**Hand-over note: garden monitoring rover**

I visited a university plant-health group that wants a small self-driving wheeled robot to patrol greenhouse rows and photograph leaves for signs of disease. They will build it themselves, ten a year, and change sensors and boards between experiments. It should be a middle-priced tool: repair with hand tools matters more than looks.

**Where it runs**
- Level paths of beaten earth and mulch, 10 to 40 °C, damp air. Irrigation is off during a run.
- At most 450 mm wide, 500 mm long and 1.25 m high. It must turn round within a 600 mm circle.
- 30 mm of ground clearance.
- At most 7 kg, so that one person can carry it.

**What it does**
- Patrols at up to 0.5 m/s, for at least 30 minutes of hard driving.
- One camera watches the path from 250 to 320 mm up. Another looks sideways into the crop from 300 to 400 mm up.
- Both are aimed by hand, with pushes of about 10 N: 25° each way in pan, and in tilt 10° each way for the path camera and 25° for the crop camera. They must stay where they are put.
- A status lamp shows three states all round, over plants 0.8 m tall. Its height adjusts by at least 80 mm without moving the cameras.
- It senses obstacles ahead.

**Safety**
- A latching stop button on the vehicle must take a 200 N downward push without damage or tipping.
- Releasing the button must not restart the drives.

**What it must take, from their stores**
- 11.1 V, 3.6 Ah lithium packs, 136 × 43 × 24 mm.
- Two single-board computers, 85 × 56 mm, M2.5 holes at 58 × 49 mm.
- Two camera boards, 25 × 24 mm, M2 holes at 21 × 12.5 mm.
- An ultrasonic ranger board, 45 × 20 mm.
- Two self-contained solar marker lights, 36 mm in diameter, which need open sky.

Processes and suppliers are open.

**Design reasoning**

## What the path and the stop button ask

1. **Two masses.** I aim at 5 kg and size torque and strength at the 7 kg limit. Pitching is checked at 5 kg, where the rover is easiest to lift.
2. **Stop push.** The button stands at x = −32, y = 119 mm, inside the wheels' footprint, so 200 N cannot tip the rover. The front right wheel then carries 200 × 291/344 × 107/150 + 17 = 138 N.
3. **Push on the lamp.** With the mast raised to 1,158 mm, the rover tips sideways at 7 × 9.81 × 182/1,158 = 10.8 N. The mast need carry no more.

## Turning in 600 mm

4. **Skid steering, four driven wheels.** Steered front wheels on this 150 mm wheelbase, at 30° lock, put the outer wheel on a radius of 150/tan 30° + 344 = 604 mm, a 1.2 m circle. Running the two sides against each other turns the rover about its middle, within about 490 mm. The price is scrub.
5. **50:1 gearmotors, 0.78 N m, 96 rpm.** Each wheel carries 17.2 N. At friction 0.8, scrub asks 13.7 × 75/172 = 6.0 N, and rolling on mulch about 1.7 N. That makes 7.7 N × 0.065 m = 0.50 N m. A 30:1 gearbox on the same motor gives about 0.47 N m and stalls. At 50:1 the 130 mm tyres run at 0.65 m/s on 12 V, and at about 0.6 m/s on the 11.1 V pack.
6. **Torque limited by current.** Each driver holds its motor to 1.1 A. At 1.39 A, about 0.77 N m, one axle would pull 2 × 0.77/0.065 = 23.7 N. With the centre of mass taken as 150 mm up, lifting the other axle needs 5 × 9.81 × 75/150 = 24.5 N. That margin is too thin for hard starts. 1.1 A gives 0.78 × 1.1/1.4 = 0.61 N m, or 18.8 N an axle. Turns then have less in hand over their 0.50 N m; both are to be tested.

## Keeping a blow out of the gearboxes

7. **A bearing at each wheel.** On the bare 6 mm shaft, 138 N acts 37.5 mm beyond the gearbox boss: 138 × 37.5/21.2 = 244 MPa. So a flanged 15 × 24 × 5 bearing sits inside the rim, in a 4.76 mm aluminium plate on four 22 mm posts, 18.6 mm from the tyre's middle. The gearbox end then sees 90 N, and the shaft about 47 MPa where it enters the hub.
8. **Folded frame.** The tray, end plates and lid are 1.52 mm 5052-H32 sheet. The stop stand's screws enter two posts above the tray's flange, 10.2 mm from the side wall. If 60 mm of wall carries the moment, stress is 200 × 10.2/(60 × 1.52²/6) = 88 MPa, against about 190 at yield. This counts on the lid and end plates being screwed on.

## Boards within reach, weight kept low

9. **An open deck between the wheels.** A closed body would shed water but hide the boards the group keeps changing. A deck above the tyres would be wider, but raising some 1.6 kg by 33 mm lifts the centre of mass about 10 mm and takes 1.5 N off the margin in point 6. The deck is 4 mm ABS, 278 mm wide, its top at 107 mm. That leaves 3 mm to each tyre.

## A lamp that moves, cameras that don't

10. **Three-tube mast.** One tube sliding in the foot would carry the cameras with it. Here they clamp to a fixed lower tube, and a middle tube slides over it and holds the top tube. All are 6061-T6. The lower tube, 20.64 × 0.9 mm, sees 10.8 N × 989 mm/264 mm³ = 40 MPa above the foot.
11. **Travel and locking.** A pin in a 104 mm slot gives 50 mm each way and leaves 105 mm of overlap at the top. Two split aluminium bands squeeze the slit tube. A third grips the top tube.
12. **Camera aims.** Printed split clamps turn on the mast. A cross pin in each clamp's windows fixes its height and ends the pan at 30°. Each tilt is one bolt squeezing two faces, with stops at 15° and 30°.
13. **Head and lamp.** In pods below the lamp, the two solar lights would be shaded from one side. So they stand above its cover, where 1,250 − 1,135 = 115 mm of height is free, and take 23 of it. Side by side the pair would be 72 mm wide and shine into the cover, which is 54. A printed carrier, held by two screws, sets their middles 86 mm apart, and they shine down beside it. The lights weigh 32 g and sit 222 mm higher than in pods; the carrier takes about 13 g, the pods would take 25. That makes 32 × 222 + 13 × 1,090 − 25 × 870 = −480 g mm, which moves the centre of mass of 5 kg by less than 1 mm, so point 6 holds. An aluminium spigot carries the lamp, whose cover turns off by hand, lights and all.

## Power that stays off after a stop

14. **Separate supplies.** One pack drives the motors through a 7.5 A fuse and a relay. The other feeds control and lamp. Each computer has its own USB power pack, so motor dips cannot reset it.
15. **Self-holding stop loop.** The button latches until twisted, and breaks the loop that holds the relay. At rest the relay connects the motor rail to a 2.2 ohm brake resistor. A separate start button must be pressed before driving. It and the loop's holding relay belong on the control board, of whose components only the controller module is in the model yet.
16. **Leads.** Motor leads pass clips on the frame's floor and two grommets. The lamp's lead runs inside the mast, coiled for the travel. Sockets differ wherever a swap would do harm.

## Making ten a year

- **Sheet parts:** laser-cut, folded where needed. No tooling; bends need inside radii (2 mm here) and holes clear of them.
- **Tubes:** sawn stock, drilled. The middle tube's slots are milled.
- **Hubs, spigot, rods:** turned. **Bands:** milled from plate.
- **Foot, clamps, housings, solar carrier:** printed PETG, colourless for the lamp's cover, laid so that layers run round clamp bores. The clear camera case is printed resin.
- **Circuit boards:** etched and populated. **Heat sinks:** sawn extrusion.
- **Bought:** wheels, gearmotors, bearings, packs, computers, sensors, relay, switches, fasteners.

## Assembly and service

1. Press nuts into the tray; fit motors, posts, bearing plates and hubs.
2. Connect the motor leads and lay them in their clips. Close the frame with end plates and lid, drawing the leads through the grommets.
3. Fit deck posts, mast pad and the pre-built deck, then stop stand and mast foot.
4. Build the mast on the bench, lamp lead first; set it in the foot and clamp it.
5. Fit boards, ranger, computers and cameras.
6. Screw on the wheels, strap down the packs, wire up the rest and test with the wheels raised.

Screws through the ABS deck or rims have a dry nylon patch, because liquid thread locker cracks ABS. A wheel comes off with one screw.

## Check against the brief

| Target | Verdict |
|---|---|
| Width 450 mm | Met: 404 |
| Length 500 mm | Met: 412, about 440 over looped leads |
| Height 1.25 m | Met: 1,158 fully raised, solar lights included |
| 600 mm turning circle | Met on paper: about 490, turning about the middle |
| Clearance 30 mm | Met: 40 |
| 7 kg | Aim 5 kg, likely nearer 6; to be weighed |
| 0.5 m/s on mulch | Speed met: about 0.6; grip to be tested |
| 30 minutes | Met on paper: 3.6 Ah/4.4 A = 49 minutes at full current |
| Path camera | Met: 271 to 290 mm up, pan 30°, tilt 15° each way |
| Crop camera | Met: 328 to 347 mm up, pan and tilt 30° each way |
| Cameras turn at about 10 N, then hold their aim | To be tested; bolt torques that give both are still to be found |
| Lamp over 0.8 m plants | Met: light starts at 942 mm when lowered |
| 80 mm height adjustment | Met: 100 |
| Three lamp states | LEDs still to be chosen and drawn; then to be tested, also after dark, when the solar lights may graze the cover; cover and diffuser are colourless, as amber would dim blue |
| Obstacle sensing | Ranger fitted; range over mulch to be tested |
| 200 N on the stop | No tipping; strength to be tested |
| No restart on release | Planned through the stop loop; its circuit is to be drawn, then tested |
| Stock parts | All fit as drawn, and nothing stands above the solar lights; charging to be tested. The cameras' M2 holes must be measured: if 2.2 mm tapping screws don't pass, M2 screws replace them, in 1.6 mm pilot holes instead of 1.9 |
| 10 to 40 °C, damp air | To be tested: boards are open, and need a protective coating that isn't specified yet |
| Hand-tool repair | Met: pressed bearings and nuts, melted-in inserts, glued lights and soldered boards need more than hand tools, so their spares come as ready-made units fitted with screws: bearing plate with bearing and hub, tray and end plates with their nuts, computer case with its inserts, carrier with its lights, populated boards |
| Middle price, ten a year | Not costed: parts and labour must be priced before release; no part needs its own mould |

Weak spots:
- The open deck cannot stand irrigation, which the brief has off during a run.
- Grit can lodge in the 3 mm tyre gap. This stays open: if a run on mulch jams a wheel, the deck must be cut narrower there.
- There is no parking brake, and a slope takes some of the pitching margin; the brief's paths are level.
- A dead stop from full speed puts an estimated 0.3 J into pitching, of the 5 × 9.81 × 0.0177 = 0.87 J that overturn it; to be tested.
- The crop camera sees only the right-hand row, so each path is driven both ways; the group has yet to say whether that suits it.

Open points, besides the others in the table:
- Current limit: holds up release until hard starts and turns are tested at 1.1 A.
- Solar lights and lamp colour: charging and the three states hold up release too, as the brief asks for both.

design.py (build123d, millimetres) builds the pieces and their assembly, and ends with product, the parts list, where each made piece names the folder of its shop programs. Its other words: bodies: what moves as one, the first standing still; joins: how the copies of a body hold; joints: a tree, each at 0 in the pose drawn; holds_by: the pair that keeps a setting, or hand, or load; stops: copies that meet at the end of a range; couples: gears, screws, belts and cables; rolls: how it runs on the floor; cables: drawn only; order: each copy with the way it comes from, and how far; show: about six seconds of the product at work; along: threaded on before the wire is fixed; in_place: wound, tied or threaded where it sits; yearly: how many are made in a year; spec: the ratings, loads, sizes and flows of such a product; turn: leaves its place by turning; drives: what moves each axis; unit: two parts of one bought reducer or screw. Part 1 of 4:

FILE: design.py
"""Garden monitoring rover: four driven wheels, an open deck of electronics, two cameras and a lamp on a mast. The nose points to -x."""

import math

from build123d import *


# Wheels, bought complete: tyre, foam insert and rim
WHEELBASE, TRACK = 150, 344
TYRE_D, TYRE_W, TYRE_WALL = 130, 60, 2
TREAD_H, SIDE_LUG_H, TREAD_PITCHES, CROWN_W, LUG_FOOT_D = 3, 2, 20, 20, 96
CROWN_BLOCK, SHOULDER_LUG = [(-6, 2), (3, 0.5), (6, 7), (-4, 9)], [(-4, 14), (7, 12), (4, 21), (3, 31), (-4, 31), (-5, 21)]
RIM_D, RIM_W, RIM_SEAT_D, RIM_WALL, RIM_LIP, RIM_BACK_D = 62, 52, 56, 2, 2, 59
SPOKES, SPOKE_W, SPOKE_T, RIM_BOSS_D, RIM_FACE_Z, RIM_MOUTH_D, RIM_DIMPLES = 6, 9, 6, 19, 9, 47, 12
BEAD_W, FOAM_D, FOAM_W = 3, 115, 38
HEX_AF, HEX_L = 12, 6  # the 12 mm hexagon drive of model-car wheels
HUB_D, HUB_L, HUB_BORE_L, HUB_Y, HUB_CHAMFER, HUB_SCREWS = 17, 30, 15, 136, 0.5, (4, 10)
HUB_SEAT_D, HUB_SEAT_L, HUB_LEAD_L, HUB_NOSE_D, SET_SCREW_L = 15.01, 6, 2, 14, 6
WHEEL_BEARING, BEARING_FLANGE, BEARING_SEAT_D, BEARING_SEAT_LEAD = (15, 24, 5), (26, 1.1), 23.99, 0.4  # flanged ball bearing F6802, sealed
AXLE_POST_H, BEARING_PLATE = 22, (36, 38.5, 4.76)
AXLE_Z = TYRE_D / 2

# Gearmotor with the standard 37 mm face: six M3 on a 31 circle, 6 mm D shaft 7 off the middle
GEARBOX_D, GEARBOX_L, GEARBOX_RING, GEARBOX_TAP_L, BOSS_D, BOSS_H = 37, 26.4, 31, 4, 12, 6
SHAFT_D, SHAFT_L, SHAFT_OFF, FLAT_AT, FLAT_L = 6, 21, 7, 2.5, 12
CAN_D, CAN_L, ARMATURE_D, ROTOR_SHAFT_D, MOTOR_TAG_X = 35.8, 57, 23.6, 3.2, 11
PINION_D, FIRST_GEAR_D, CLUSTER_GEAR_D, CLUSTER_PINION_D, OUTPUT_GEAR_D = 3.6, 12, 14.4, 4.8, 18  # 12 : 40, 12 : 48 and 12 : 45 teeth, 50 : 1 in all
FIRST_OFF, CLUSTER_X = (PINION_D + FIRST_GEAR_D) / 2, (PINION_D + CLUSTER_GEAR_D) / 2
FIRST_AT = tuple(Vector(FIRST_OFF, 0).rotate(Axis.Z, -math.degrees(math.acos(FIRST_OFF / 2 / CLUSTER_X))) - Vector(0, SHAFT_OFF))[:2]
MOTOR_HOLES = [(GEARBOX_RING / 2 * math.cos(a), GEARBOX_RING / 2 * math.sin(a)) for a in map(math.radians, (30, 150, 210, 330))]
AXLE_POSTS = (2 * MOTOR_HOLES[0][0], 2 * (MOTOR_HOLES[0][1] + SHAFT_OFF))  # the upper two go into the gearbox, the lower two into clinch nuts

# Frame
SHEET, BEND_R, FLANGE, FLANGE_HOLE = 1.52, 2, 18, 11
FRAME_L, FRAME_W, FLOOR_Z, LID_Z = 250, 260, 40, 97
TRAY_H = LID_Z - SHEET - FLOOR_Z
EAR_Z, EAR_SCREW_Z, END_TOP_W, END_SCREW_Y, END_GAP = (6, 46), (14, 38), 222, 50, 2.2
CLINCH_HOLE, GROMMET_HOLE, GROMMET, GROMMETS = 4.2, 20, (25, 15, 2, 1.5), [(-40, -54), (36, 42)]
LID_WINDOWS, LID_WINDOW, FLOOR_SLOTS, FLOOR_SLOT = [(x, y) for x in (-65, 65) for y in (-88, 88)] + [(70, -15)], (80, 42), (5, 30), (150, 8)
DECK_POST_H = 6
POST_Y, MIDDLE_POST_X, STAND_SCREWS = FRAME_W / 2 - FLANGE_HOLE, -32, 38
SUNK_POSTS = [(x, s * POST_Y) for x in (-118, 113) for s in (-1, 1)] + [(MIDDLE_POST_X, -POST_Y)]  # no board stands over their screws
STAND_POSTS = [(MIDDLE_POST_X + s * STAND_SCREWS / 2, POST_Y) for s in (-1, 1)]  # they lead a blow on the stop button into the frame
DECK_POSTS = SUNK_POSTS + STAND_POSTS
BACKING, BACKING_T, BACKING_SCREW_Y = (42, 70), 4.76, 28
CLIP, CLIP_WAY, CLIPS = (16, 16, 1.5), 5.4, (88, 30)
M3_CLEAR, M4_CLEAR = 3.4, 4.5
EDGE_BREAK, TUBE_EDGE_BREAK = 0.3, 0.2  # cut on the edges of frame and middle tube that a hand meets, and not drawn

# Deck
DECK_NOSE, DECK_TAIL, DECK_W, DECK_T, NOSE_R, NOSE_CORNER_R, TAIL_CORNER_R = -222, 179, 278, 4, 175, 25, 10
DECK_Z = LID_Z + DECK_POST_H + DECK_T
DECK_SLOT_AT, DECK_SLOT = (-70, -128), (44, 10)
SWITCH_LEAD_HOLE, LEAD_HOLE_D, ACCESS_D = (131, 112), 10, 7
TAIL_SLOTS_UNDER = (0, 1.5)  # the right tail strap's inner slot reaches under the pack, to keep off a driver's post

MAST_X, TUBE_D, TUBE_WALL, SLIDER_D, SLIDER_WALL = -85, 20.637, 0.9, 22.225, 0.7
LOWER_TOP, SLIDER_Z, TOP_TUBE_Z = 705, (550, 812), (762, 956)
MAST_TRAVEL, MAST_STOP_Z, MAST_SLOT_W, SLIT_W, SLIT_L = 50, 695, 4.4, 3.2, 100
KEY_PIN_Z, TUBE_CHAMFER = 12, 0.5  # a pin this far above its lower end keys each inner tube
# Tube and band have 0.26 of play on the diameter: closing it takes 1.3 of the band's slit at the tips of the lugs, and 0.6 of the tube's
BAND_Z, BAND_TURNS, BAND_W, BAND_D = (561, 622, 803), (60, 90, 90), 12, 29
BAND_BORE, BAND_FLATS, BAND_LUG, BAND_BLEND, BAND_CORNER, BAND_SCREW = 22.3, 28, (21, 14), 3.5, 1, 17.5
BAND_SLIT, BAND_CLEAR, BAND_CHAMFER = 4, 3.6, 0.5
LOCATOR_L, LOCATOR_TIP_D, LOCATOR_HOLE = 4, 0.75, 2  # ISO 4027 set screw M3, whose cone seats in a hole of the middle tube
CLAMP_BORE, CLAMP_SLIT, CLAMP_EARS = 20.8, 2, 17
PIN_D, PAN_PIN_L, MAST_PIN_L = 4, 30, 24  # ISO 8752 spring pins
PLASTIC_PILOT_D, FINE_PILOT_D = 2.5, 1.9  # for tapping screws of 2.9 and 2.2
FOOT_D, FOOT_T, FOOT_H, FOOT_HUB_D, FOOT_SEAT, FOOT_BOLTS, FOOT_BOLT_Z, FOOT_CLAMP = 62, 12, 62, (34, 30), 20, 30, 8, (21, 54)
FOOT_CHUTE_W = 12

# Drive camera
PAN, DRIVE_TILT, DRIVE_LEAN = 30, 15, 25
BLOCK_Z, BLOCK, BLOCK_BOLT, WINDOW_Z = 200, (36, 34, 36), (23, 18), 9
DRIVE_PIVOT, LUG_R, LUG_W, KNUCKLE_R, KNUCKLE_W, TONGUE = (-30, 28), 11, 12, 6, 32, (7.5, 8)
PLATE_L, PLATE_W, PLATE_T, PLATE_TAPER, PLATE_CAMERA, PLATE_BOSS_Z, PLATE_HOOD_H = 88, 72, 3, 50, 62, 3, 14
CAMERA, CAMERA_HOLES, LENS_Y = (25, 24, 1), [(x, y) for x in (-10.5, 10.5) for y in (-10, 2.5)], 2.5  # Raspberry Pi camera: 21 x 12.5
RIBBON_SOCKET, LEAD_SOCKET = (20, 5.5, 2.5), (8, 4.3, 2.9)  # 15 ways for a flat ribbon; JST SH for the USB camera's round lead

# Plant camera
ARM_Z, ARM_RING_D, ARM_RING_H, ARM_BOLT_Y, ARM_BOSS = 306, 30, 18, -20, (18, 14, 32)
ROD_D, ROD_L, ROD_X, ROD_Y, ROD_Z, ROD_PITCH, ROD_SEAT_D, ROD_TAP_L = 6.35, 92, -5, 18, 17.5, 15, 6.6, 10
ARM_END, ARM_END_SEAT = (50, 18, 6), 2
PLANT_TILT, PLANT_LEAN = 30, 20
POD_CASE_W, POD_CASE_Y, POD_CASE_D, POD_CASE_WALL, POD_CASE_SIDE, POD_CASE_END = 36, (-43, 21), 24, 2, 5, 6
POD_CAMERA, POD_LID_T = (19.5, -24, 5), 1.6
POD_LID_SCREWS = [(POD_CAMERA[0], POD_CASE_Y[0] + POD_CASE_END / 2), (POD_CAMERA[0], POD_CASE_Y[1] - POD_CASE_END / 2)]

# Mast head
HEAD_Z, HEAD_GRIP, HEAD_BOLT, HEAD_EARS, HEAD_SLIT_L = 846, 41, (-22, 6), 11, 56
SOLAR_D, SOLAR_H, SOLAR_CELL, SOLAR_PLACES = 36, 20, 21, [(0, -43), (0, 43)]  # far enough out to shine down beside the lamp's cover
CARRIER_W, CARRIER_T, CARRIER_CUP, CARRIER_SCREWS = 22, 3, (40, 12), [(0, -10), (0, 10)]
SLEEVE_D, SLEEVE_TOP_D, SLEEVE_STEP, SLEEVE_WINDOW, LAMP_Z, SPIGOT_SCREW_Z = 34, 36, 24, (28, 11), 968, 936
SPIGOT_D, SPIGOT_L, SPIGOT_BORE, SPIGOT_WAY, SPIGOT_TAP_L, SPIGOT_SCREW_SEAT, LAMP_SCREWS = 30, 42, 20.8, 11, 7, 16.5, 20
LAMP_BASE_D, LAMP_BASE_H, LAMP_FLOOR, LAMP_LEDGE, LAMP_BOARD_Z, LAMP_GROOVES = 59, 24, 4, 12, 9, (9, 16)
COVER_D, COVER_H, COVER_WALL = 54, 103, 1.8
COVER_LUGS, COVER_LUG_ARC, COVER_LUG_H, COVER_LUG_Z, BAYONET_TURN = 3, 20, 1, (2.4, 4.6), 30
GASKET_BORE, GASKET_T, GASKET_FITTED = 47, 3, 2
DIFFUSER_D, DIFFUSER_H, DIFFUSER_T, DIFFUSER_WRAP = 49.8, 99.5, 0.5, 358
LAMP_BOARD_D, LAMP_SOCKET = 44, (0, 10)
LAMP_LEAD_D, BUNG_D, BUNG_H = 3, 13, 10  # the lead's JST PH plugs, 9.8 x 4.5, pass the spigot's way, the lamp board and the foot's chute

# Boards: place on the deck (x, y, turn), outline, hole pattern, post height, connectors
PCB_T, PCB_HOLE, TERMINAL_PITCH, SOCKET_PITCH = 1.6, 3.2, 5.08, 2.5
DRIVERS = [(-132, -86, -5), (-77, -94, -12), (84, 42, -90), (84, 98, -90)]
DRIVER, DRIVER_HOLES, DRIVER_POST_H, DRIVER_TERMINALS, DRIVER_SOCKET = (50, 50), (40, 40), 25, (0, -19.5), (0, 20.5)
SINK, SINK_BASE, SINK_FINS, SINK_FIN_T, SINK_SCREWS, SINK_PAD_T = (50, 32, 21), 5, 6, 1.5, 40, 0.5
CONTROL_AT, CONTROL, CONTROL_HOLES, BOARD_POST_H = (24, 97, 0), (64, 80), (56, 72), 10
CONTROL_SOCKETS = {"front left": (5, -33), "rear left": (5, -24), "ranger": (5, -15), "serial": (5, -6), "front right": (22, -27), "coil": (22, -18), "supply": (26, 17), "switch": (26, 26),
                   "rear right": (11, 34), "relays": (-22, 10), "stop": (-26, 19)}
JST = {"XH": (SOCKET_PITCH, 7), "XA": (SOCKET_PITCH, 7.6), "VH": (3.96, 10.9)}  # socket series: pitch and height
CONTROL_SERIES = dict.fromkeys(CONTROL_SOCKETS, "XH") | {"ranger": "XA", "coil": "XA", "supply": "VH"}  # no lead fits a socket in which it would do harm
MODULE_AT, MODULE, MODULE_ROWS, MODULE_PINS, HEADER = (-14, -18), (43.2, 17.8, 1.6), 15.24, 15, 2.54  # Arduino Nano, its USB socket toward the open middle of the deck
MODULE_USB = (MODULE[0] / 2 + 1.2, 0, HEADER + MODULE[2] + 2)
NOSE_AT, RELAY_BOARD, RELAY_HOLES = (-168, 0, 0), (50, 70), (42, 62)  # under the dish
RELAY_TONGUE, RELAY_SOCKET, RELAY_LAMP_SOCKET = 20, (-8, 49), (12, 49)  # both sockets stand clear of the dish's rim
PI, PI_HOLES = (85, 56, 1.4), [(x, y) for x in (-39, 19) for y in (-24.5, 24.5)]  # Raspberry Pi: M2.5 at 58 x 49
PI_USB, PI_POWER, PI_CSI = (44.5, 19, 12.5), (-32, -29, 2.8), (2.5, -16.5, 7)
USB_A, USB_MINI, USB_MICRO, PLUG_GRIP = (12, 4.5), (6.8, 3), (6.9, 1.8), 0.04  # shells of USB type A, mini-B and micro-B plugs; the sockets' springs press on them
BARE_PI_AT = (-84, 92, -90)
CASE_AT, CASE, CASE_WALL, CASE_FLOOR, CASE_BOSS_Z, CASE_LID_T, CASE_POSTS = (-19, -24, -41), (96, 66, 25), 2, 2.4, 7.6, 2.4, (44, 28)
PI_HEADER, LID_SLOT, LID_NOTCH = (-10, 24.5), (48, 7), (10, 8)

# Ranger at the nose
DISH_D, DISH_H, DISH_TOP, DISH_POST_H = 84, 10, 2.4, 20
CRADLE_T, CRADLE_H, CRADLE_WALL = 3, 12, 3
HOOD, HOOD_R, HOOD_WALL, HOOD_CHAMFER, HOOD_SCREWS = (44, 52, 32), 8, 2, 4, [(12, -17), (12, 17)]
HOOD_SEAM_Z, HOOD_SEAM, HOOD_SLOT = 20, 0.8, (22, 3)
RANGER, RANGER_X, RANGER_Z, EYE_D, EYE_L, EYE_PITCH = (45, 20, 1.6), -10, 21, 16, 12, 26  # HC-SR04

# Supply
PACK, SIDE_PACK_AT, SIDE_STRAPS, STRAP_W, STRAP_T = (136, 43, 24), (27, -123), (8, 62), 18, 1.2
PACK_PAD = (130, 20, 1.5)
TAIL_AT, TAIL_BANK, TAIL_PACK_AT, TAIL_STRAPS = (151, 6, 7), (62, 150, 14), (5, 16), (-24, 66)
SIDE_BANK_AT, SIDE_BANK, BANK_TIES, TIE_W, TIE_T = (55, -80, 0), (100, 40, 22), (15, 46), 4.8, 1.3
PLUG_AT, PLUG = (140, -65, 14), (17, 28, 9)
TAIL_PLUG_AT, TAIL_PLUG = (159, 47, 30), (20, 7, 4)
FUSE_AT, FUSE, FUSE_EYE = (134, -112, 20), (34, 14, 16), (0, 12)
STOP_RELAY_AT, STOP_RELAY, STOP_RELAY_EYE = (101, -33, 0), (26, 26, 24), (-19, 0)
STRIP_AT, STRIP_POLES, STRIP_PITCH, STRIP_W, STRIP_H, STRIP_WIRE_Z, STRIP_SCREWS = (62, -6, 0), 6, 8, 16.5, 13, 3.4, 32
SWITCH_AT, SWITCH_D, SWITCH_PIVOT, SWITCH_THROW = (152, 116, 0), 12, 8, 22
RESISTOR_AT, RESISTOR, RESISTOR_HOLES, RESISTOR_TAGS = (103, -1, 90), (19, 11, 10), [(-7.15, -7.95), (7.15, 7.95)], 32
STOP_AT, STOP_D, STOP_TRAVEL, STOP_NUT = (MIDDLE_POST_X, POST_Y, 0), 16, 4, (19, 4)  # between the axles, so that a blow on it can't tip the rover
STAND_H, STAND_W, STAND_T, STAND_FOOT = 42, 36, 4, 4.5  # lifts the stop button clear of the wiring

# Standard screws: head diameter, head height, key or recess; nuts: across flats, height; washers: bore, outside, thickness
CAP = {2.5: (4.5, 2.5, 2), 3: (5.5, 3, 2.5), 4: (7, 4, 3)}
BUTTON = {3: (5.7, 1.65, 2), 4: (7.6, 2.2, 2.5)}
PAN_HEAD = {2: (4, 1.6, 2), 2.2: (4.2, 1.8, 2.2), 2.5: (5, 2.1, 2.6), 2.9: (5.5, 2.4, 3), 3: (5.6, 2.4, 3)}
NUT = {2: (4, 1.6), 2.5: (5, 2), 3: (5.5, 2.4), 4: (7, 3.2)}
WASHER = {3: (3.2, 7, 0.5), 4: (4.3, 9, 0.8)}
COUNTERSINK_D, UNDERCUT = 6.7, 0.75

# Hexagon standoffs: thread, length, depth of thread, stud
POSTS = {"Deck post": (3, DECK_POST_H, 4.5, 6), "Dish post": (3, DISH_POST_H, 6, 6), "Long post": (3, DRIVER_POST_H, 8, 0), "Short post": (3, BOARD_POST_H, 5, 0), "Computer post": (2.5, BOARD_POST_H, 5, 0),
         "Axle post": (3, AXLE_POST_H, 6, 5)}

UP, DOWN = (Align.CENTER, Align.CENTER, Align.MIN), (Align.CENTER, Align.CENTER, Align.MAX)
CUT = Mode.SUBTRACT
ALONG_X, ALONG_Y = (0, 90, 0), (-90, 0, 0)


def grid(size):
    """The four corners of a hole pattern."""
    return [(a * size[0] / 2, b * size[1] / 2) for a in (-1, 1) for b in (-1, 1)]


def on_deck(at, rise=0):
    return Pos(at[0], at[1], DECK_Z + rise) * Rot(0, 0, at[2])


def spot(place, x=0, y=0, z=0):
    return tuple((place * Pos(x, y, z)).position)


def way(place, x, y, z):
    return tuple(Vector(spot(place, x, y, z)) - place.position)


def plan(at, points):
    """Where the points of a unit lie on the deck."""
    return [spot(on_deck(at), *p)[:2] for p in points]


LONG_POSTS = [p for at in DRIVERS for p in plan(at, grid(DRIVER_HOLES))] + plan(CASE_AT, grid(CASE_POSTS))
SHORT_POSTS = plan(CONTROL_AT, grid(CONTROL_HOLES)) + plan(NOSE_AT, grid(RELAY_HOLES))
PI_POSTS = plan(BARE_PI_AT, PI_HOLES)
STRIP_BOLTS = plan(STRIP_AT, [(-STRIP_SCREWS / 2, 0), (STRIP_SCREWS / 2, 0)])
EYE_BOLTS = plan(FUSE_AT, [FUSE_EYE]) + plan(STOP_RELAY_AT, [STOP_RELAY_EYE])
RESISTOR_BOLTS = plan(RESISTOR_AT, RESISTOR_HOLES)
FOOT_HOLES = [(MAST_X + x, y) for x, y in grid((FOOT_BOLTS, FOOT_BOLTS))]
END_SCREWS = grid((FRAME_L - 2 * FLANGE_HOLE, 2 * END_SCREW_Y))
BACKING_SCREWS = [(MAST_X, s * BACKING_SCREW_Y) for s in (-1, 1)]


# ---- Frame and deck

def make_frame_tray():
    outside = BEND_R + SHEET
    with BuildPart() as tray:
        with BuildSketch(Plane.YZ):
            with Locations((0, TRAY_H / 2)):
                RectangleRounded(FRAME_W, TRAY_H, outside)
                RectangleRounded(FRAME_W - 2 * SHEET, TRAY_H - 2 * SHEET, BEND_R, mode=CUT)
            with Locations((0, TRAY_H)):
                Rectangle(FRAME_W - 2 * FLANGE, 2 * outside, mode=CUT)
        extrude(amount=FRAME_L / 2, both=True)
        with BuildSketch(Plane.XZ):
            with Locations(*[(s * WHEELBASE / 2, AXLE_Z - FLOOR_Z) for s in (-1, 1)]):
                Circle((BOSS_D + 0.3) / 2)
                with Locations(*[(x, SHAFT_OFF + y) for x, y in MOTOR_HOLES]):
                    Circle(M3_CLEAR / 2)
                with Locations(*grid(AXLE_POSTS)[::2]):
                    Circle(CLINCH_HOLE / 2)
            with Locations(*[(s * (FRAME_L / 2 - FLANGE_HOLE), z) for s in (-1, 1) for z in EAR_SCREW_Z]):
                Circle(M3_CLEAR / 2)
        extrude(amount=FRAME_W, both=True, mode=CUT)
        with Locations(*[(x, y, TRAY_H) for x, y in DECK_POSTS]):
            Cylinder(CLINCH_HOLE / 2, SHEET, align=DOWN, mode=CUT)
        with BuildSketch():  # air for the motors, and a way out for water
            with GridLocations(0, FLOOR_SLOTS[1], 1, FLOOR_SLOTS[0]):
                SlotOverall(*FLOOR_SLOT)
        extrude(amount=SHEET, mode=CUT)
    return tray.part


def make_end_plate():
    """The web's outer face lies on x = 0; ears and top flange point to +x."""
    outside, width = BEND_R + SHEET, FRAME_W - 2 * SHEET
    with BuildPart() as plate:
        with BuildSketch(Plane.XY.offset(EAR_Z[0])):
            RectangleRounded(4 * FLANGE, width, outside, align=(Align.MIN, Align.CENTER))
            with Locations((SHEET, 0)):
                RectangleRounded(4 * FLANGE, width - 2 * SHEET, BEND_R, align=(Align.MIN, Align.CENTER), mode=CUT)
        extrude(amount=EAR_Z[1] - EAR_Z[0])
        with BuildSketch(Plane.XZ):
            with Locations((0, TRAY_H)):
                RectangleRounded(4 * FLANGE, 2 * TRAY_H, outside, align=(Align.MIN, Align.MAX))
            with Locations((SHEET, TRAY_H - SHEET)):
                RectangleRounded(4 * FLANGE, 2 * TRAY_H, BEND_R, align=(Align.MIN, Align.MAX), mode=CUT)
        extrude(amount=END_TOP_W / 2, both=True)
        with Locations((0, 0, END_GAP)):
            Box(2 * FLANGE, FRAME_W, TRAY_H, align=UP, mode=Mode.INTERSECT)
        with Locations(*[(FLANGE_HOLE, 0, z) for z in EAR_SCREW_Z]):
            Cylinder(CLINCH_HOLE / 2, FRAME_W, rotation=ALONG_Y, mode=CUT)
        with Locations(*[(FLANGE_HOLE, s * END_SCREW_Y, TRAY_H) for s in (-1, 1)]):
            Cylinder(CLINCH_HOLE / 2, SHEET, align=DOWN, mode=CUT)
    return plate.part


def make_frame_lid():
    with BuildPart() as lid:
        with BuildSketch():
            RectangleRounded(FRAME_L, FRAME_W, 4)
            with Locations(*LID_WINDOWS):
                RectangleRounded(*LID_WINDOW, 8, mode=CUT)
            with Locations(*GROMMETS):
                Circle(GROMMET_HOLE / 2, mode=CUT)
            with Locations(*DECK_POSTS, *END_SCREWS, *BACKING_SCREWS):
                Circle(M3_CLEAR / 2, mode=CUT)
            with Locations(*FOOT_HOLES):
                Circle(M4_CLEAR / 2, mode=CUT)
        extrude(amount=SHEET)
    return lid.part


def make_backing_plate():
    with BuildPart() as plate:
        with BuildSketch():
            RectangleRounded(*BACKING, 5)
            with Locations(*grid((FOOT_BOLTS, FOOT_BOLTS))):
                Circle(2, mode=CUT)  # M4
            with GridLocations(0, 2 * BACKING_SCREW_Y, 1, 2):
                Circle(1.5, mode=CUT)  # M3
        extrude(amount=BACKING_T)
    return plate.part


def make_mast_pad():
    """Fills the gap between lid and deck, so that the mast's bolts don't bend the deck."""
    with BuildPart() as pad:
        with BuildSketch():
            RectangleRounded(BACKING[0] + 4, BACKING[0] + 4, 6)
            with Locations(*grid((FOOT_BOLTS, FOOT_BOLTS))):
                Circle(M4_CLEAR / 2, mode=CUT)
        extrude(amount=DECK_POST_H)
    return pad.part


def make_deck():
    slot = 4
    with BuildPart() as deck:
        with BuildSketch() as outline:
            with Locations((DECK_NOSE + NOSE_R, 0)):
                Circle(NOSE_R)
                Rectangle(DECK_TAIL - DECK_NOSE - NOSE_R, DECK_W, align=(Align.MIN, Align.CENTER))
            Rectangle(-4 * DECK_NOSE, DECK_W, mode=Mode.INTERSECT)
            fillet(outline.vertices().filter_by(lambda v: v.X < DECK_NOSE / 2 and abs(v.Y) > DECK_W / 2 - 1), NOSE_CORNER_R)
            fillet(outline.vertices().group_by(Axis.X)[-1], TAIL_CORNER_R)
            with Locations(DECK_SLOT_AT):
                SlotOverall(*DECK_SLOT, mode=CUT)
            # holes and slots
            for points, d in ((LONG_POSTS + SHORT_POSTS + EYE_BOLTS + DECK_POSTS, M3_CLEAR), (PI_POSTS + STRIP_BOLTS, 2.9), (FOOT_HOLES, M4_CLEAR), (GROMMETS, GROMMET_HOLE),
                              ([SWITCH_LEAD_HOLE], LEAD_HOLE_D), (END_SCREWS, ACCESS_D), (RESISTOR_BOLTS, 2.9), ([SWITCH_AT[:2]], SWITCH_D + 0.2)):
                with Locations(*points):
                    Circle(d / 2, mode=CUT)
            with Locations(*[(x, SIDE_PACK_AT[1]) for x in SIDE_STRAPS]):
                with Locations((0, PACK[2] / 2 + slot / 2)):
                    RectangleRounded(STRAP_W + 3, slot, 1, mode=CUT)
                with Locations((0, -PACK[2] / 2 - slot)):
                    RectangleRounded(STRAP_W + 3, 2 * slot, 1, mode=CUT)
            with Locations(*[(x, SIDE_BANK_AT[1] + s * (SIDE_BANK[1] + slot) / 2) for x in BANK_TIES for s in (-1, 1)]):
                RectangleRounded(TIE_W + 3, slot, 1, mode=CUT)
            with Locations(Pos(*TAIL_AT[:2]) * Rot(0, 0, TAIL_AT[2])):
                with Locations(*[(under - TAIL_BANK[0] / 2 - slot / 2, y) for y, under in zip(TAIL_STRAPS, TAIL_SLOTS_UNDER)]):
                    RectangleRounded(slot, STRAP_W + 3, 1, mode=CUT)
                with Locations(*[(TAIL_BANK[0] / 2 + 2 * slot, y) for y in TAIL_STRAPS]):
                    RectangleRounded(4 * slot, STRAP_W + 3, 1, mode=CUT)
        extrude(amount=DECK_T)
        with Locations(*[(x, y, DECK_T) for x, y in SUNK_POSTS]):
            CounterSinkHole(M3_CLEAR / 2, COUNTERSINK_D / 2, counter_sink_angle=90)
    return deck.part


# ---- Wheel: the axle is z, +z points outward

def tyre_section(crown_r, side_z, bead_r, bead_z):
    """From bead to bead over sidewalls, round shoulders and the crown."""
    shoulder = side_z - CROWN_W / 2
    widest, seat = crown_r - shoulder, RIM_SEAT_D / 2
    with BuildSketch(Plane.XZ) as section:
        with BuildLine():
            Line((crown_r, -CROWN_W / 2), (crown_r, CROWN_W / 2))
            for s in (-1, 1):
                TangentArc((crown_r, s * CROWN_W / 2), (widest, s * side_z), tangent=(0, s))
                TangentArc((widest, s * side_z), (bead_r, s * bead_z), tangent=(-1, 0))
            Polyline((bead_r, bead_z), (seat, bead_z), (seat, -bead_z), (bead_r, -bead_z))
        make_face()
    return section.sketch


def tyre_room():
    """The hollow that the foam fills."""
    with BuildPart() as room:
        revolve(tyre_section(TYRE_D / 2 - TREAD_H - TYRE_WALL, TYRE_W / 2 - SIDE_LUG_H - TYRE_WALL, RIM_D / 2 + 1.5, RIM_W / 2 - RIM_LIP - BEAD_W), Axis.Z)
    return room.part


def make_tyre():
    pitch, bead_r, bead_z = 360 / TREAD_PITCHES, RIM_D / 2 + 0.5, RIM_W / 2 - RIM_LIP
    with BuildPart() as lugs:  # one half pitch: a crown block and a shoulder lug that runs down the sidewall
        with BuildSketch(Plane.YZ.offset(LUG_FOOT_D / 2)):
            Polygon(*CROWN_BLOCK, align=None)
            Polygon(*SHOULDER_LUG, align=None)
        extrude(amount=TYRE_D / 2)
        extrude(tyre_section(TYRE_D / 2, TYRE_W / 2, bead_r, bead_z), TYRE_W / 4, both=True, mode=Mode.INTERSECT)
    with BuildPart() as tyre:
        revolve(tyre_section(TYRE_D / 2 - TREAD_H, TYRE_W / 2 - SIDE_LUG_H, bead_r, bead_z), Axis.Z)
        with Locations(*[Rot(0, 0, (k + side / 2) * pitch) * Rot(180 * side, 0, 0) for k in range(TREAD_PITCHES) for side in (0, 1)]):
            add(lugs.part)
        add(tyre_room(), mode=CUT)
    return tyre.part


def make_tyre_insert():
    with BuildPart() as ring:
        with BuildSketch():
            Circle(FOAM_D / 2)
            Circle(RIM_SEAT_D / 2, mode=CUT)
        extrude(amount=FOAM_W / 2, both=True)
    return ring.part


def make_rim():
    half, seat, bore, boss = RIM_W / 2, RIM_SEAT_D / 2 - 0.05, RIM_SEAT_D / 2 - RIM_WALL, RIM_BOSS_D / 2
    socket = HUB_Y + HUB_L - TRACK / 2
    mouth, root, tip = RIM_MOUTH_D / 2, boss - 2, half - 1  # the spokes fall at 45 degrees from the lip to the boss
    with BuildPart() as rim:
        with BuildSketch(Plane.XZ):
            Polygon((root, RIM_FACE_Z), (root, RIM_FACE_Z - SPOKE_T), (bore + 1, RIM_FACE_Z - SPOKE_T + bore + 1 - root), (bore + 1, tip), (root + tip - RIM_FACE_Z, tip), align=None)
        revolve(axis=Axis.Z)
        with BuildSketch():
            with PolarLocations(0, SPOKES, 90):
                Rectangle(RIM_D, SPOKE_W, align=(Align.MIN, Align.CENTER))
        extrude(amount=RIM_W, both=True, mode=Mode.INTERSECT)
        with BuildSketch(Plane.XZ):
            Polygon((bore, -half), (RIM_BACK_D / 2, -half), (RIM_BACK_D / 2, -half + 0.5), (seat, RIM_LIP - half), (seat, half - RIM_LIP),
                    (RIM_D / 2, half - RIM_LIP), (RIM_D / 2, half - 0.5), (RIM_D / 2 - 0.5, half), (mouth + 0.5, half), (mouth, half - 0.5), (mouth, half - RIM_LIP), (bore, half - 2 * RIM_LIP), align=None)
            Polygon((M4_CLEAR / 2, socket - HEX_L), (boss, socket - HEX_L), (boss, RIM_FACE_Z), (M4_CLEAR / 2, RIM_FACE_Z), align=None)
        revolve(axis=Axis.Z)
        with BuildSketch(Plane.XY.offset(socket)):
            RegularPolygon((HEX_AF + 0.35) / 2, 6, major_radius=False)
        extrude(amount=-HEX_L, mode=CUT)
        with Locations((0, 0, socket - HEX_L)):
            Cone(HEX_AF / 2 + 1.2, HEX_AF / 2, 1.2, align=UP, mode=CUT)
        with Locations((0, 0, half)):
            with PolarLocations((RIM_D + RIM_MOUTH_D) / 4, RIM_DIMPLES):
                Cylinder(1.5, 0.9, align=DOWN, mode=CUT)
    return rim.part


HUB_SHOULDER = FRAME_W / 2 + AXLE_POST_H - BEARING_FLANGE[1] - HUB_Y


def make_hex_hub():
    """The motor shaft enters at z = 0; the wheel bearing is pressed on over the hexagon, up to the shoulder."""
    body, seat, nose, seat_end = HUB_D / 2, HUB_SEAT_D / 2, HUB_NOSE_D / 2, HUB_SHOULDER + HUB_SEAT_L
    with BuildPart() as hub:
        with BuildSketch(Plane.XZ):
            Polygon((0, 0), (body - HUB_CHAMFER, 0), (body, HUB_CHAMFER), (body, HUB_SHOULDER), (seat, HUB_SHOULDER), (seat, seat_end), (nose, seat_end + HUB_LEAD_L),
                    (nose, HUB_L - HUB_CHAMFER), (nose - HUB_CHAMFER, HUB_L), (0, HUB_L), align=None)
        revolve(axis=Axis.Z)
        with BuildSketch(Plane.XY.offset(HUB_L)):
            Circle(HUB_D)
            RegularPolygon(HEX_AF / 2, 6, major_radius=False, mode=CUT)
        extrude(amount=-HEX_L - 0.5, mode=CUT)
        with BuildSketch(Plane.XZ):  # reamed bore with its lead-in and drill point, then M4
            r = SHAFT_D / 2
            Polygon((0, 0), (r + HUB_CHAMFER, 0), (r, HUB_CHAMFER), (r, HUB_BORE_L), (2, HUB_BORE_L + 0.6), (2, HUB_L), (0, HUB_L), align=None)
        revolve(axis=Axis.Z, mode=CUT)
        with Locations(*[(0, 0, z) for z in HUB_SCREWS]):
            Cylinder(2, HUB_D, rotation=(90, 0, 0), align=UP, mode=CUT)  # M4
    return hub.part


def make_bearing_plate():
    """Stands on four posts inside the rim's hollow, its countersunk face to the frame, and takes the wheel's weight and scrub off the gearbox."""
    with BuildPart() as plate:
        with BuildSketch():
            RectangleRounded(*BEARING_PLATE[:2], 4.5)
            with Locations(*grid(AXLE_POSTS)):
                Circle(M3_CLEAR / 2, mode=CUT)
        extrude(amount=BEARING_PLATE[2])
        with Locations((0, 0, BEARING_PLATE[2])):
            CounterSinkHole(BEARING_SEAT_D / 2, BEARING_SEAT_D / 2 + BEARING_SEAT_LEAD, counter_sink_angle=90)
    return plate.part


def make_bearing_rings():
    """The wheel bearing's inner ring, and its outer ring with balls and seals. The flange keeps it from walking outward, the hub's shoulder from walking inward."""
    bore, outside, width = WHEEL_BEARING
    with BuildPart() as outer:
        Cylinder(outside / 2, width, align=UP)
        Cylinder(BEARING_FLANGE[0] / 2, BEARING_FLANGE[1], align=UP)
        Cylinder(18.1 / 2, width, align=UP, mode=CUT)
    return tube(17.9, (17.9 - bore) / 2, width), outer.part


# ---- Gearmotor, bought as one unit: its face lies on z = 0, the output turns about z

def make_gearbox():
    with BuildPart() as box:
        with Locations((0, -SHAFT_OFF)):
            Cylinder(GEARBOX_D / 2, GEARBOX_L, align=DOWN)
            for top, depth in ((-6, 5.3), (-14, 9.4)):  # rooms between the front, middle and rear plates
                with Locations((0, 0, top)):
                    Cylinder(GEARBOX_D / 2 - 0.8, depth, align=DOWN, mode=CUT)
            with PolarLocations(GEARBOX_RING / 2, 6, 30):
                Cylinder(1.5, GEARBOX_TAP_L, align=DOWN, mode=CUT)
            with Locations((0, 0, -GEARBOX_L)):
                Cylinder(3, 4, align=UP, mode=CUT)
        Cylinder(BOSS_D / 2, BOSS_H, align=UP)
        Cylinder(SHAFT_D / 2 + 0.03, 30, mode=CUT)
        with Locations((0, 0, -1)):
            Cylinder(6.5, 5, align=DOWN, mode=CUT)  # seat of the output bearing
        with Locations((CLUSTER_X, -SHAFT_OFF, -6)):
            Cylinder(CLUSTER_PINION_D / 2 + 0.5, 10, align=DOWN, mode=CUT)
            Cylinder(1, GEARBOX_L - 7, align=DOWN)  # fixed pin of the cluster gear
        with Locations((*FIRST_AT, -12)):
            Cylinder(0.9, GEARBOX_L - 13, align=DOWN)  # and of the first gear
    return box.part


def make_output_bearing():
    """Ball bearing 686, 6 x 13 x 5."""
    with BuildPart() as bearing:
        with BuildSketch():
            for d, mode in ((13, Mode.ADD), (11, CUT), (8, Mode.ADD), (SHAFT_D + 0.04, CUT)):
                Circle(d / 2, mode=mode)
        extrude(amount=5)
        with Locations((0, 0, 2.5)):
            with PolarLocations(4.75, 8):
                Sphere(1)
    return bearing.part


def make_output_shaft():
    with BuildPart() as shaft:
        with Locations((0, 0, SHAFT_L)):
            Cylinder(SHAFT_D / 2 - 0.01, SHAFT_L + 14, align=DOWN)
        chamfer(shaft.edges().group_by(Axis.Z)[-1], 0.5)
        with Locations((0, -FLAT_AT, SHAFT_L)):
            Box(SHAFT_D, SHAFT_D, FLAT_L, align=(Align.CENTER, Align.MAX, Align.MAX), mode=CUT)
        with Locations((0, 0, -6.15)):
            Cylinder(OUTPUT_GEAR_D / 2 - 0.05, 5, align=DOWN)
    return shaft.part


def make_cluster_gear():
    with BuildPart() as gear:
        with Locations((0, 0, -6.15)):
            Cylinder(CLUSTER_PINION_D / 2 - 0.05, 17.1, align=DOWN)
        with Locations((0, 0, -14.5)):
            Cylinder(CLUSTER_GEAR_D / 2 - 0.05, 4, align=DOWN)
        Cylinder(1.03, GEARBOX_L, align=DOWN, mode=CUT)
    return gear.part


def make_first_gear():
    with BuildPart() as gear:
        with Locations((0, 0, -14.15)):
            Cylinder(PINION_D / 2 - 0.05, 9.1, align=DOWN)
        with Locations((0, 0, -19)):
            Cylinder(FIRST_GEAR_D / 2 - 0.05, 3.5, align=DOWN)
        Cylinder(0.93, GEARBOX_L, align=DOWN, mode=CUT)
    return gear.part


def make_motor_can():
    """Steel can with two magnets, two bushes, brushes and tags; its front lies on z = 0."""
    with BuildPart() as can:
        Cylinder(CAN_D / 2, CAN_L, align=DOWN)
        fillet(can.edges().group_by(Axis.Z)[0], 1.5)
        with Locations((0, 0, -3)):
            Cylinder(CAN_D / 2 - 1, CAN_L - 6, align=DOWN, mode=CUT)
        with BuildSketch(Plane.XY.offset(-6)):
            Circle(CAN_D / 2 - 0.5)
            Circle(ARMATURE_D / 2 + 0.4, mode=CUT)
            Rectangle(CAN_D, 10, mode=CUT)
        extrude(amount=-35)
        with Locations(*[(s * 8.1, 0, 3 - CAN_L) for s in (-1, 1)]):
            Box(8, 4, 6, align=UP)
        with Locations((0, 0, -CAN_L)):
            Cylinder(6, 3, align=DOWN)
            with GridLocations(2 * MOTOR_TAG_X, 0, 2, 1):
                Box(0.5, 3, 6, align=DOWN)
        Cylinder(ROTOR_SHAFT_D / 2 + 0.03, CAN_L + 2, align=DOWN, mode=CUT)
    return can.part


def make_motor_rotor():
    with BuildPart() as rotor:
        with BuildSketch(Plane.XY.offset(-8)):  # five-slot armature
            Circle(ARMATURE_D / 2)
            with PolarLocations(ARMATURE_D / 2, 5):
                Rectangle(4, 2, mode=CUT)
        extrude(amount=-30)
        for d, top, length in ((18, -4.5, 38), (5, -3.1, CAN_L - 6.2), (8, -45, 8), (ROTOR_SHAFT_D, 4, CAN_L + 5.5), (PINION_D - 0.1, 7.5, 4)):  # winding, collars, commutator, shaft, pinion
            with Locations((0, 0, top)):
                Cylinder(d / 2, length, align=DOWN)
    return rotor.part


# ---- Mast

def make_mast_foot():
    bolt_y, bolt_z = FOOT_CLAMP
    with BuildPart() as foot:
        Cylinder(FOOT_D / 2, FOOT_T, align=UP)
        fillet(foot.edges().group_by(Axis.Z)[-1], 5)
        with Locations((0, 0, FOOT_T)):
            Cone(FOOT_HUB_D[0] / 2, FOOT_HUB_D[1] / 2, FOOT_H - FOOT_T, align=UP)
        with BuildSketch(Plane.YZ):  # clamp ears
            Polygon((0, FOOT_SEAT), (bolt_y + 6, FOOT_SEAT + bolt_y + 6), (bolt_y + 6, FOOT_H), (0, FOOT_H), align=None)
        extrude(amount=CLAMP_EARS / 2, both=True)
        with Locations((0, 0, FOOT_H)):
            CounterSinkHole(CLAMP_BORE / 2, CLAMP_BORE / 2 + 0.8, FOOT_H - FOOT_SEAT, 90)
            Box(CLAMP_SLIT, FOOT_D, FOOT_H - FOOT_SEAT - 4, align=(Align.CENTER, Align.MIN, Align.MAX), mode=CUT)
        with Locations((0, bolt_y, bolt_z)):
            Cylinder(M4_CLEAR / 2, CLAMP_EARS, rotation=ALONG_X, mode=CUT)
        with Locations(*[(x, y, FOOT_H) for x, y in grid((FOOT_BOLTS, FOOT_BOLTS))]):
            CounterBoreHole(M4_CLEAR / 2, WASHER[4][1] / 2 + 0.3, FOOT_H - FOOT_BOLT_Z)
        with Locations((0, 0, FOOT_SEAT + KEY_PIN_Z - PIN_D)):  # keyway for the tube's lowest pin
            Box(MAST_PIN_L + 0.6, MAST_SLOT_W, FOOT_H, align=UP, mode=CUT)
        with BuildSketch(Plane.XZ):  # chute at 45 degrees: the lamp lead's plug slides out of it as the mast is set in
            hub = FOOT_HUB_D[0] / 2
            Polygon((-FOOT_D, 0), (-10, 0), (-10, 2), (6, FOOT_SEAT - 2), (6, FOOT_SEAT), (FOOT_SEAT - FOOT_T - hub, FOOT_SEAT), (-hub, FOOT_T), (-FOOT_D, FOOT_T), align=None)
        extrude(amount=FOOT_CHUTE_W / 2, both=True, mode=CUT)
        with BuildSketch(Plane.YZ):  # its mouth is gabled, so that it prints without supports
            half, ridge = FOOT_CHUTE_W / 2, FOOT_SEAT - 1
            Polygon((-half, FOOT_T), (half, FOOT_T), (half, ridge - half), (0, ridge), (-half, ridge - half), align=None)
        extrude(amount=-FOOT_D, mode=CUT)
    return foot.part


def tube(d, wall, length):
    with BuildPart() as plain:
        with BuildSketch():
            Circle(d / 2)
            Circle(d / 2 - wall, mode=CUT)
        extrude(amount=length)
    return plain.part


# The pins lie along x, through both walls of their tube
LOWER_Z = DECK_Z + FOOT_SEAT
PAN_PINS, LOWER_PINS, TOP_PIN_Z = [BLOCK_Z + WINDOW_Z, ARM_Z + WINDOW_Z], [LOWER_Z + KEY_PIN_Z, MAST_STOP_Z], TOP_TUBE_Z[0] + KEY_PIN_Z
LOCATOR_HOLES = [(z - SLIDER_Z[0], -math.sin(math.radians(turn)), math.cos(math.radians(turn))) for z, turn in zip(BAND_Z, BAND_TURNS)]  # along the middle tube, and the way out


def make_lower_tube():
    with BuildPart() as lower:
        add(tube(TUBE_D, TUBE_WALL, LOWER_TOP - LOWER_Z))
        chamfer(lower.faces().sort_by(Axis.Z)[-1].outer_wire().edges(), TUBE_CHAMFER)
        with Locations(*[(0, 0, z - LOWER_Z) for z in PAN_PINS + LOWER_PINS]):
            Cylinder(PIN_D / 2, 2 * TUBE_D, rotation=ALONG_X, mode=CUT)
    return lower.part


def make_middle_tube():
    """Lies along x. Above and below are the guide slots, and the two slots on whose roots the top tube's pin seats; the long clamping slit is at the side."""
    length = SLIDER_Z[1] - SLIDER_Z[0]
    with BuildPart() as middle:
        add(tube(SLIDER_D, SLIDER_WALL, length), rotation=ALONG_X)
        with BuildSketch():
            with Locations((length, 0)):
                SlotOverall(2 * (SLIDER_Z[1] - TOP_PIN_Z) + PIN_D, MAST_SLOT_W)
            with Locations((MAST_STOP_Z - SLIDER_Z[0], 0)):
                SlotOverall(2 * MAST_TRAVEL + PIN_D, MAST_SLOT_W)
        extrude(amount=SLIDER_D, both=True, mode=CUT)
        with BuildSketch(Plane.XZ):
            SlotOverall(2 * SLIT_L, SLIT_W)
        extrude(amount=-SLIDER_D, mode=CUT)
        with Locations(*[Plane((x, 0, 0), z_dir=(0, y, z)) for x, y, z in LOCATOR_HOLES]):
            Cylinder(LOCATOR_HOLE / 2, SLIDER_D, align=UP, mode=CUT)
    return middle.part


def make_top_tube():
    with BuildPart() as top:
        add(tube(TUBE_D, TUBE_WALL, TOP_TUBE_Z[1] - TOP_TUBE_Z[0]))
        chamfer(top.faces().sort_by(Axis.Z)[0].outer_wire().edges(), TUBE_CHAMFER)
        with Locations((0, 0, KEY_PIN_Z)):
            Cylinder(PIN_D / 2, 2 * TUBE_D, rotation=ALONG_X, mode=CUT)
        with Locations((0, 0, SPIGOT_SCREW_Z - TOP_TUBE_Z[0])):
            Cylinder(M4_CLEAR / 2, TUBE_D, rotation=ALONG_X, align=UP, mode=CUT)  # takes the tip of the spigot's screw
    return top.part


def make_band_clamp():
    """A split collar. Its screw passes the lug on -y and is tapped into the other; a set screw opposite the slit gives it its height and turn on the tube."""
    with BuildPart() as band:
        with BuildSketch() as outline:
            Circle(BAND_D / 2)
            Rectangle(*BAND_LUG, align=(Align.MIN, Align.CENTER))
            fillet(outline.vertices().filter_by(lambda v: 0 < v.X < BAND_D / 2), BAND_BLEND)
            fillet(outline.vertices().group_by(Axis.X)[-1], BAND_CORNER)
            Rectangle(2 * BAND_D, BAND_FLATS, mode=Mode.INTERSECT)  # two flats for the vise
            Circle(BAND_BORE / 2, mode=CUT)
        extrude(amount=BAND_W / 2, both=True)
        chamfer(band.edges().filter_by(GeomType.CIRCLE).filter_by(lambda e: abs(e.radius - BAND_BORE / 2) < 0.01), BAND_CHAMFER)
        Box(BAND_D, BAND_SLIT, BAND_W, align=(Align.MIN, Align.CENTER, Align.CENTER), mode=CUT)
        with Locations((BAND_SCREW, 0)):
            Cylinder(BAND_CLEAR / 2, BAND_D, rotation=ALONG_Y, align=DOWN, mode=CUT)
            Cylinder(1.5, BAND_D, rotation=ALONG_Y, align=UP, mode=CUT)  # M3
        Cylinder(1.5, BAND_D, rotation=ALONG_X, align=DOWN, mode=CUT)  # M3
    return band.part


# ---- Cameras

def pan_window():
    """The room in which both ends of a stop pin travel as its clamp is panned."""
    reach, slant = PAN_PIN_L / 2 + 0.4, math.radians(PAN)
    with BuildSketch(Plane.XY.offset(WINDOW_Z)) as window:
        Polygon(*[(s * x, s * (abs(x) * math.tan(slant) + PIN_D / 2 / math.cos(slant))) for s in (1, -1) for x in (reach, 0, -reach)], align=None)
        Circle(reach, mode=Mode.INTERSECT)
        Rectangle(BLOCK[0] + 2, PIN_D + 1)  # the pin is driven in and out here
    return window.sketch


def make_camera_clamp():
    (px, pz), (bolt_y, bolt_z) = DRIVE_PIVOT, BLOCK_BOLT
    with BuildPart() as clamp:
        with BuildSketch():
            RectangleRounded(*BLOCK[:2], 7)
            RectangleRounded(CLAMP_EARS, bolt_y + 7, 2, align=(Align.CENTER, Align.MIN))
        extrude(amount=BLOCK[2])
        with BuildSketch(Plane.XZ.offset(-KNUCKLE_W / 2)):  # the lug lies beside the plate's knuckle, so that the bolt has no gap to close
            with Locations(DRIVE_PIVOT):
                Circle(LUG_R)
            Polygon((0, 0), (0, pz + 4), (px, pz + 4), (px - LUG_R * 0.7, pz - LUG_R * 0.7), (-BLOCK[0] / 2, 0), align=None)
            with Locations(DRIVE_PIVOT):
                Circle(M4_CLEAR / 2, mode=CUT)
                with PolarLocations(0, 3, 90 + DRIVE_LEAN - DRIVE_TILT, 2 * DRIVE_TILT, endpoint=True):  # the plate's tongue swings in this notch
                    with Locations((TONGUE[0] - 0.4, -KNUCKLE_R)):
                        Rectangle(LUG_R, TONGUE[1], align=Align.MIN, mode=CUT)
        extrude(amount=LUG_W)
        with BuildSketch(Plane.XZ.offset(-KNUCKLE_W / 2)):  # holds the tilt bolt's nut
            with Locations(DRIVE_PIVOT):
                RegularPolygon(NUT[4][0] / 2 + 0.15, 6, major_radius=False, rotation=30)
        extrude(amount=NUT[4][1], mode=CUT)
        with Locations((0, 0, BLOCK[2])):
            CounterSinkHole(CLAMP_BORE / 2, CLAMP_BORE / 2 + 0.6, counter_sink_angle=90)
        Cone(CLAMP_BORE / 2 + 0.6, CLAMP_BORE / 2, 0.6, align=UP, mode=CUT)
        Box(CLAMP_SLIT, BLOCK[1], BLOCK[2], align=(Align.CENTER, Align.MIN, Align.MIN), mode=CUT)
        with Locations((0, bolt_y, bolt_z)):
            Cylinder(M4_CLEAR / 2, CLAMP_EARS, rotation=ALONG_X, mode=CUT)
        extrude(pan_window(), PIN_D / 2 + 0.4, both=True, mode=CUT)
    return clamp.part


PLATE_SEAT = Pos(PLATE_CAMERA, 0, PLATE_BOSS_Z) * Rot(0, 0, -90)

def make_camera_plate():
    """The tilt axis is y, the camera looks along z."""
    back, hood = Plane.XY.offset(-KNUCKLE_R), PLATE_CAMERA - CAMERA[1] / 2 - 4
    with BuildPart() as plate:
        with BuildSketch(back) as outline:
            Polygon(*[(x, s * w / 2) for s in (-1, 1) for x, w in ((0, KNUCKLE_W), (LUG_R + 1, KNUCKLE_W), (PLATE_TAPER, PLATE_W), (PLATE_L, PLATE_W))[::-s]], align=None)
            fillet(outline.vertices().filter_by(lambda v: v.X > 2 * LUG_R), 4)
        extrude(amount=PLATE_T)
        with BuildSketch(Plane.XZ):
            Circle(KNUCKLE_R)
            Polygon((-KNUCKLE_R / 2, -KNUCKLE_R), (hood, -KNUCKLE_R), (hood, PLATE_T + 1 - KNUCKLE_R), (TONGUE[0], TONGUE[1] - KNUCKLE_R), (-KNUCKLE_R * 0.9, -KNUCKLE_R * 0.4), align=None)
        extrude(amount=KNUCKLE_W / 2, both=True)
        with Locations((TONGUE[0], (KNUCKLE_W - LUG_W) / 2, -KNUCKLE_R)):
            Box(LUG_R - TONGUE[0] + 1, LUG_W, TONGUE[1], align=(Align.MIN, Align.CENTER, Align.MIN))
            with Locations((0, -LUG_W / 2, 0)):
                Box(4 * KNUCKLE_R, 2 * LUG_W, 2 * KNUCKLE_R, align=(Align.MAX, Align.MIN, Align.MIN), mode=CUT)
        Cylinder(M4_CLEAR / 2, KNUCKLE_W, rotation=ALONG_Y, mode=CUT)
        with BuildSketch(back):  # sun hood round the camera, open at the top for its lead
            with Locations((PLATE_CAMERA, 0)):
                RectangleRounded(CAMERA[1] + 10, CAMERA[0] + 10, 4)
                RectangleRounded(CAMERA[1] + 6, CAMERA[0] + 6, 2, mode=CUT)
                Rectangle(CAMERA[1], 18, align=(Align.MIN, Align.CENTER), mode=CUT)
        extrude(amount=KNUCKLE_R + PLATE_BOSS_Z + PLATE_HOOD_H)
        with Locations(*[spot(PLATE_SEAT, *p) for p in CAMERA_HOLES]):
            Cylinder(2.6, PLATE_BOSS_Z + KNUCKLE_R, align=DOWN)
            Cylinder(FINE_PILOT_D / 2, 7, align=DOWN, mode=CUT)
    return plate.part


ROD_ZS = [ROD_Z - ROD_PITCH / 2, ROD_Z + ROD_PITCH / 2]


def make_arm_clamp():
    with BuildPart() as clamp:
        with BuildSketch():
            Circle(ARM_RING_D / 2)
            RectangleRounded(CLAMP_EARS, 7 - ARM_BOLT_Y, 2, align=(Align.CENTER, Align.MAX))
        extrude(amount=ARM_RING_H)
        with BuildSketch():
            with Locations((0, ROD_Y)):
                RectangleRounded(*ARM_BOSS[:2], 2)
        extrude(amount=ARM_BOSS[2])
        Cylinder(CLAMP_BORE / 2, ARM_BOSS[2], align=UP, mode=CUT)
        Cone(CLAMP_BORE / 2 + 0.6, CLAMP_BORE / 2, 0.6, align=UP, mode=CUT)
        Box(CLAMP_SLIT, ARM_RING_D, ARM_RING_H, align=(Align.CENTER, Align.MAX, Align.MIN), mode=CUT)
        with Locations((0, ARM_BOLT_Y, ARM_RING_H / 2)):
            Cylinder(M4_CLEAR / 2, CLAMP_EARS, rotation=ALONG_X, mode=CUT)
        with Locations(*[Location((ARM_BOSS[0] / 2, ROD_Y, z), ALONG_X) for z in ROD_ZS]):
            CounterBoreHole(M3_CLEAR / 2, ROD_SEAT_D / 2, ARM_BOSS[0] / 2 - ROD_X, ARM_BOSS[0])
        extrude(pan_window(), PIN_D / 2 + 0.4, both=True, mode=CUT)
    return clamp.part


def make_arm_rod():
    with BuildPart() as rod:
        Cylinder(ROD_D / 2, ROD_L, align=UP)
        chamfer(rod.edges().filter_by(GeomType.CIRCLE), 0.4)
        with Locations(Rot(0, 0, 0), Pos(0, 0, ROD_L) * Rot(180, 0, 0)):
            Cylinder(1.5, ROD_TAP_L, align=UP, mode=CUT)  # M3
            Cylinder(1.25, ROD_TAP_L + 1.5, align=UP, mode=CUT)
    return rod.part


def make_arm_end():
    """The camera case bears on z = 0; the rods and the tilt bolt's nut sit in the other face."""
    length, width, thick = ARM_END
    with BuildPart() as end:
        with BuildSketch():
            RectangleRounded(length, width, 5)
        extrude(amount=thick)
        with Locations((0, 0, thick)):
            with GridLocations(ROD_PITCH, 0, 2, 1):
                CounterBoreHole(M3_CLEAR / 2, ROD_SEAT_D / 2, ARM_END_SEAT)
            Hole(M3_CLEAR / 2)
        with BuildSketch(Plane.XY.offset(thick)):
            RegularPolygon(NUT[3][0] / 2 + 0.1, 6, major_radius=False, rotation=30)
        extrude(amount=-ARM_END_SEAT, mode=CUT)
    return end.part


def make_camera_case():
    """The tilt axis is x, the camera looks along z."""
    top, bottom = POD_CASE_Y
    floor = POD_CASE_WALL - POD_CASE_D / 2
    groove = CenterArc((0, 0), ROD_PITCH / 2, PLANT_LEAN - PLANT_TILT + 1.5, 2 * PLANT_TILT - 3)
    with BuildPart() as case:
        with BuildSketch():
            with Locations((0, top)):
                RectangleRounded(POD_CASE_W, bottom - top, 4, align=Align.MIN)
        extrude(amount=POD_CASE_D / 2, both=True)
        with BuildSketch(Plane.XY.offset(floor)):
            with Locations((POD_CASE_SIDE, top + POD_CASE_END)):
                RectangleRounded(POD_CASE_W - POD_CASE_SIDE - POD_CASE_WALL, bottom - top - 2 * POD_CASE_END, 2, align=Align.MIN)
        extrude(amount=POD_CASE_D, mode=CUT)
        Cylinder(4, POD_CASE_W, rotation=ALONG_X, align=UP)  # carries the squeeze of the tilt bolt
        Cylinder(M3_CLEAR / 2, POD_CASE_W, rotation=ALONG_X, align=UP, mode=CUT)
        with BuildSketch(Plane.YZ):  # the heads of the arm end's screws run in these grooves and end the tilt
            with PolarLocations(0, 2):
                SlotArc(groove, CAP[3][0] + 0.4)
        extrude(amount=CAP[3][1] + 0.4, mode=CUT)
        with Locations(POD_CAMERA):
            with Locations(*CAMERA_HOLES):
                Cylinder(2.5, POD_CAMERA[2] - floor, align=DOWN)
                Cylinder(FINE_PILOT_D / 2, 7, align=DOWN, mode=CUT)
        with Locations(*[(x, y, POD_CASE_D / 2) for x, y in POD_LID_SCREWS]):
            Cylinder(FINE_PILOT_D / 2, 7, align=DOWN, mode=CUT)
        with Locations((POD_CAMERA[0], bottom, floor)):
            Box(19, 2 * POD_CASE_END, 4, align=UP, mode=CUT)  # for the ribbon
    return case.part


def make_camera_lid():
    with BuildPart() as lid:
        with BuildSketch():
            with Locations((0, POD_CASE_Y[0])):
                RectangleRounded(POD_CASE_W, POD_CASE_Y[1] - POD_CASE_Y[0], 4, align=Align.MIN)
            with Locations((POD_CAMERA[0], POD_CAMERA[1] + LENS_Y)):
                Circle(5, mode=CUT)
            with Locations(*POD_LID_SCREWS):
                Circle(1.2, mode=CUT)
        extrude(amount=POD_LID_T)
    return lid.part


def make_camera_board(socket):
    with BuildPart() as board:
        with BuildSketch():
            RectangleRounded(*CAMERA[:2], 2)
            with Locations(*CAMERA_HOLES):
                Circle(1.15, mode=CUT)
        extrude(amount=CAMERA[2])
        with Locations((0, CAMERA[1] / 2)):
            Box(*socket, align=(Align.CENTER, Align.MAX, Align.MAX))
    return board.part


def make_camera_lens():
    with BuildPart() as lens:
        with Locations((0, LENS_Y, CAMERA[2])):
            Box(8.5, 8.5, 3.5, align=UP)
            Cylinder(3.6, 5.5, align=UP)
    return lens.part


# ---- Mast head

def make_mast_head():
    """A sleeve: its lower end grips the top tube, its upper end takes the lamp's spigot."""
    bolt_x, bolt_z = HEAD_BOLT
    height, socket = LAMP_Z - HEAD_Z, SPIGOT_D / 2 + 0.15
    with BuildPart() as head:
        with BuildSketch(Plane.XZ):
            Polygon((0, 0), (SLEEVE_D / 2, 0), (SLEEVE_D / 2, height - SLEEVE_STEP - 3), (SLEEVE_TOP_D / 2, height - SLEEVE_STEP), (SLEEVE_TOP_D / 2, height), (0, height), align=None)
        revolve(axis=Axis.Z)
        with BuildSketch(Plane.XZ):  # clamp ears
            Polygon((0, 0), (0, bolt_z + 4 - bolt_x + 5), (bolt_x - 5, bolt_z + 4), (bolt_x - 5, 0), align=None)
        extrude(amount=HEAD_EARS / 2, both=True)
        with Locations((0, 0, height)):
            CounterSinkHole(socket, socket + 0.6, height - HEAD_GRIP, 90)
        with Locations(Location((0, 0, 0), (180, 0, 0))):
            CounterSinkHole(CLAMP_BORE / 2, CLAMP_BORE / 2 + 0.6, counter_sink_angle=90)
        with BuildSketch(Plane.YZ):  # the clamp's slit
            SlotOverall(2 * HEAD_SLIT_L, CLAMP_SLIT, rotation=90)
        extrude(amount=-SLEEVE_D, mode=CUT)
        with Locations((bolt_x, 0, bolt_z)):
            Cylinder(M3_CLEAR / 2, HEAD_EARS, rotation=ALONG_Y, mode=CUT)
        for out, flare in ((0, -5), (SLEEVE_TOP_D / 2 + 1, 3)):  # thumb notch, where the spigot shows
            with BuildSketch(Plane.XZ.offset(out)):
                with Locations((0, height)):
                    Ellipse(SLEEVE_WINDOW[0] / 2 + flare, SLEEVE_WINDOW[1])
        loft(mode=CUT)
        with Locations(Location((SLEEVE_TOP_D / 2, 0, SPIGOT_SCREW_Z - HEAD_Z), ALONG_X)):
            CounterBoreHole(M4_CLEAR / 2, CAP[4][0] / 2 + 0.3, SLEEVE_TOP_D / 2 - SPIGOT_SCREW_SEAT, SLEEVE_D / 2)
    return head.part
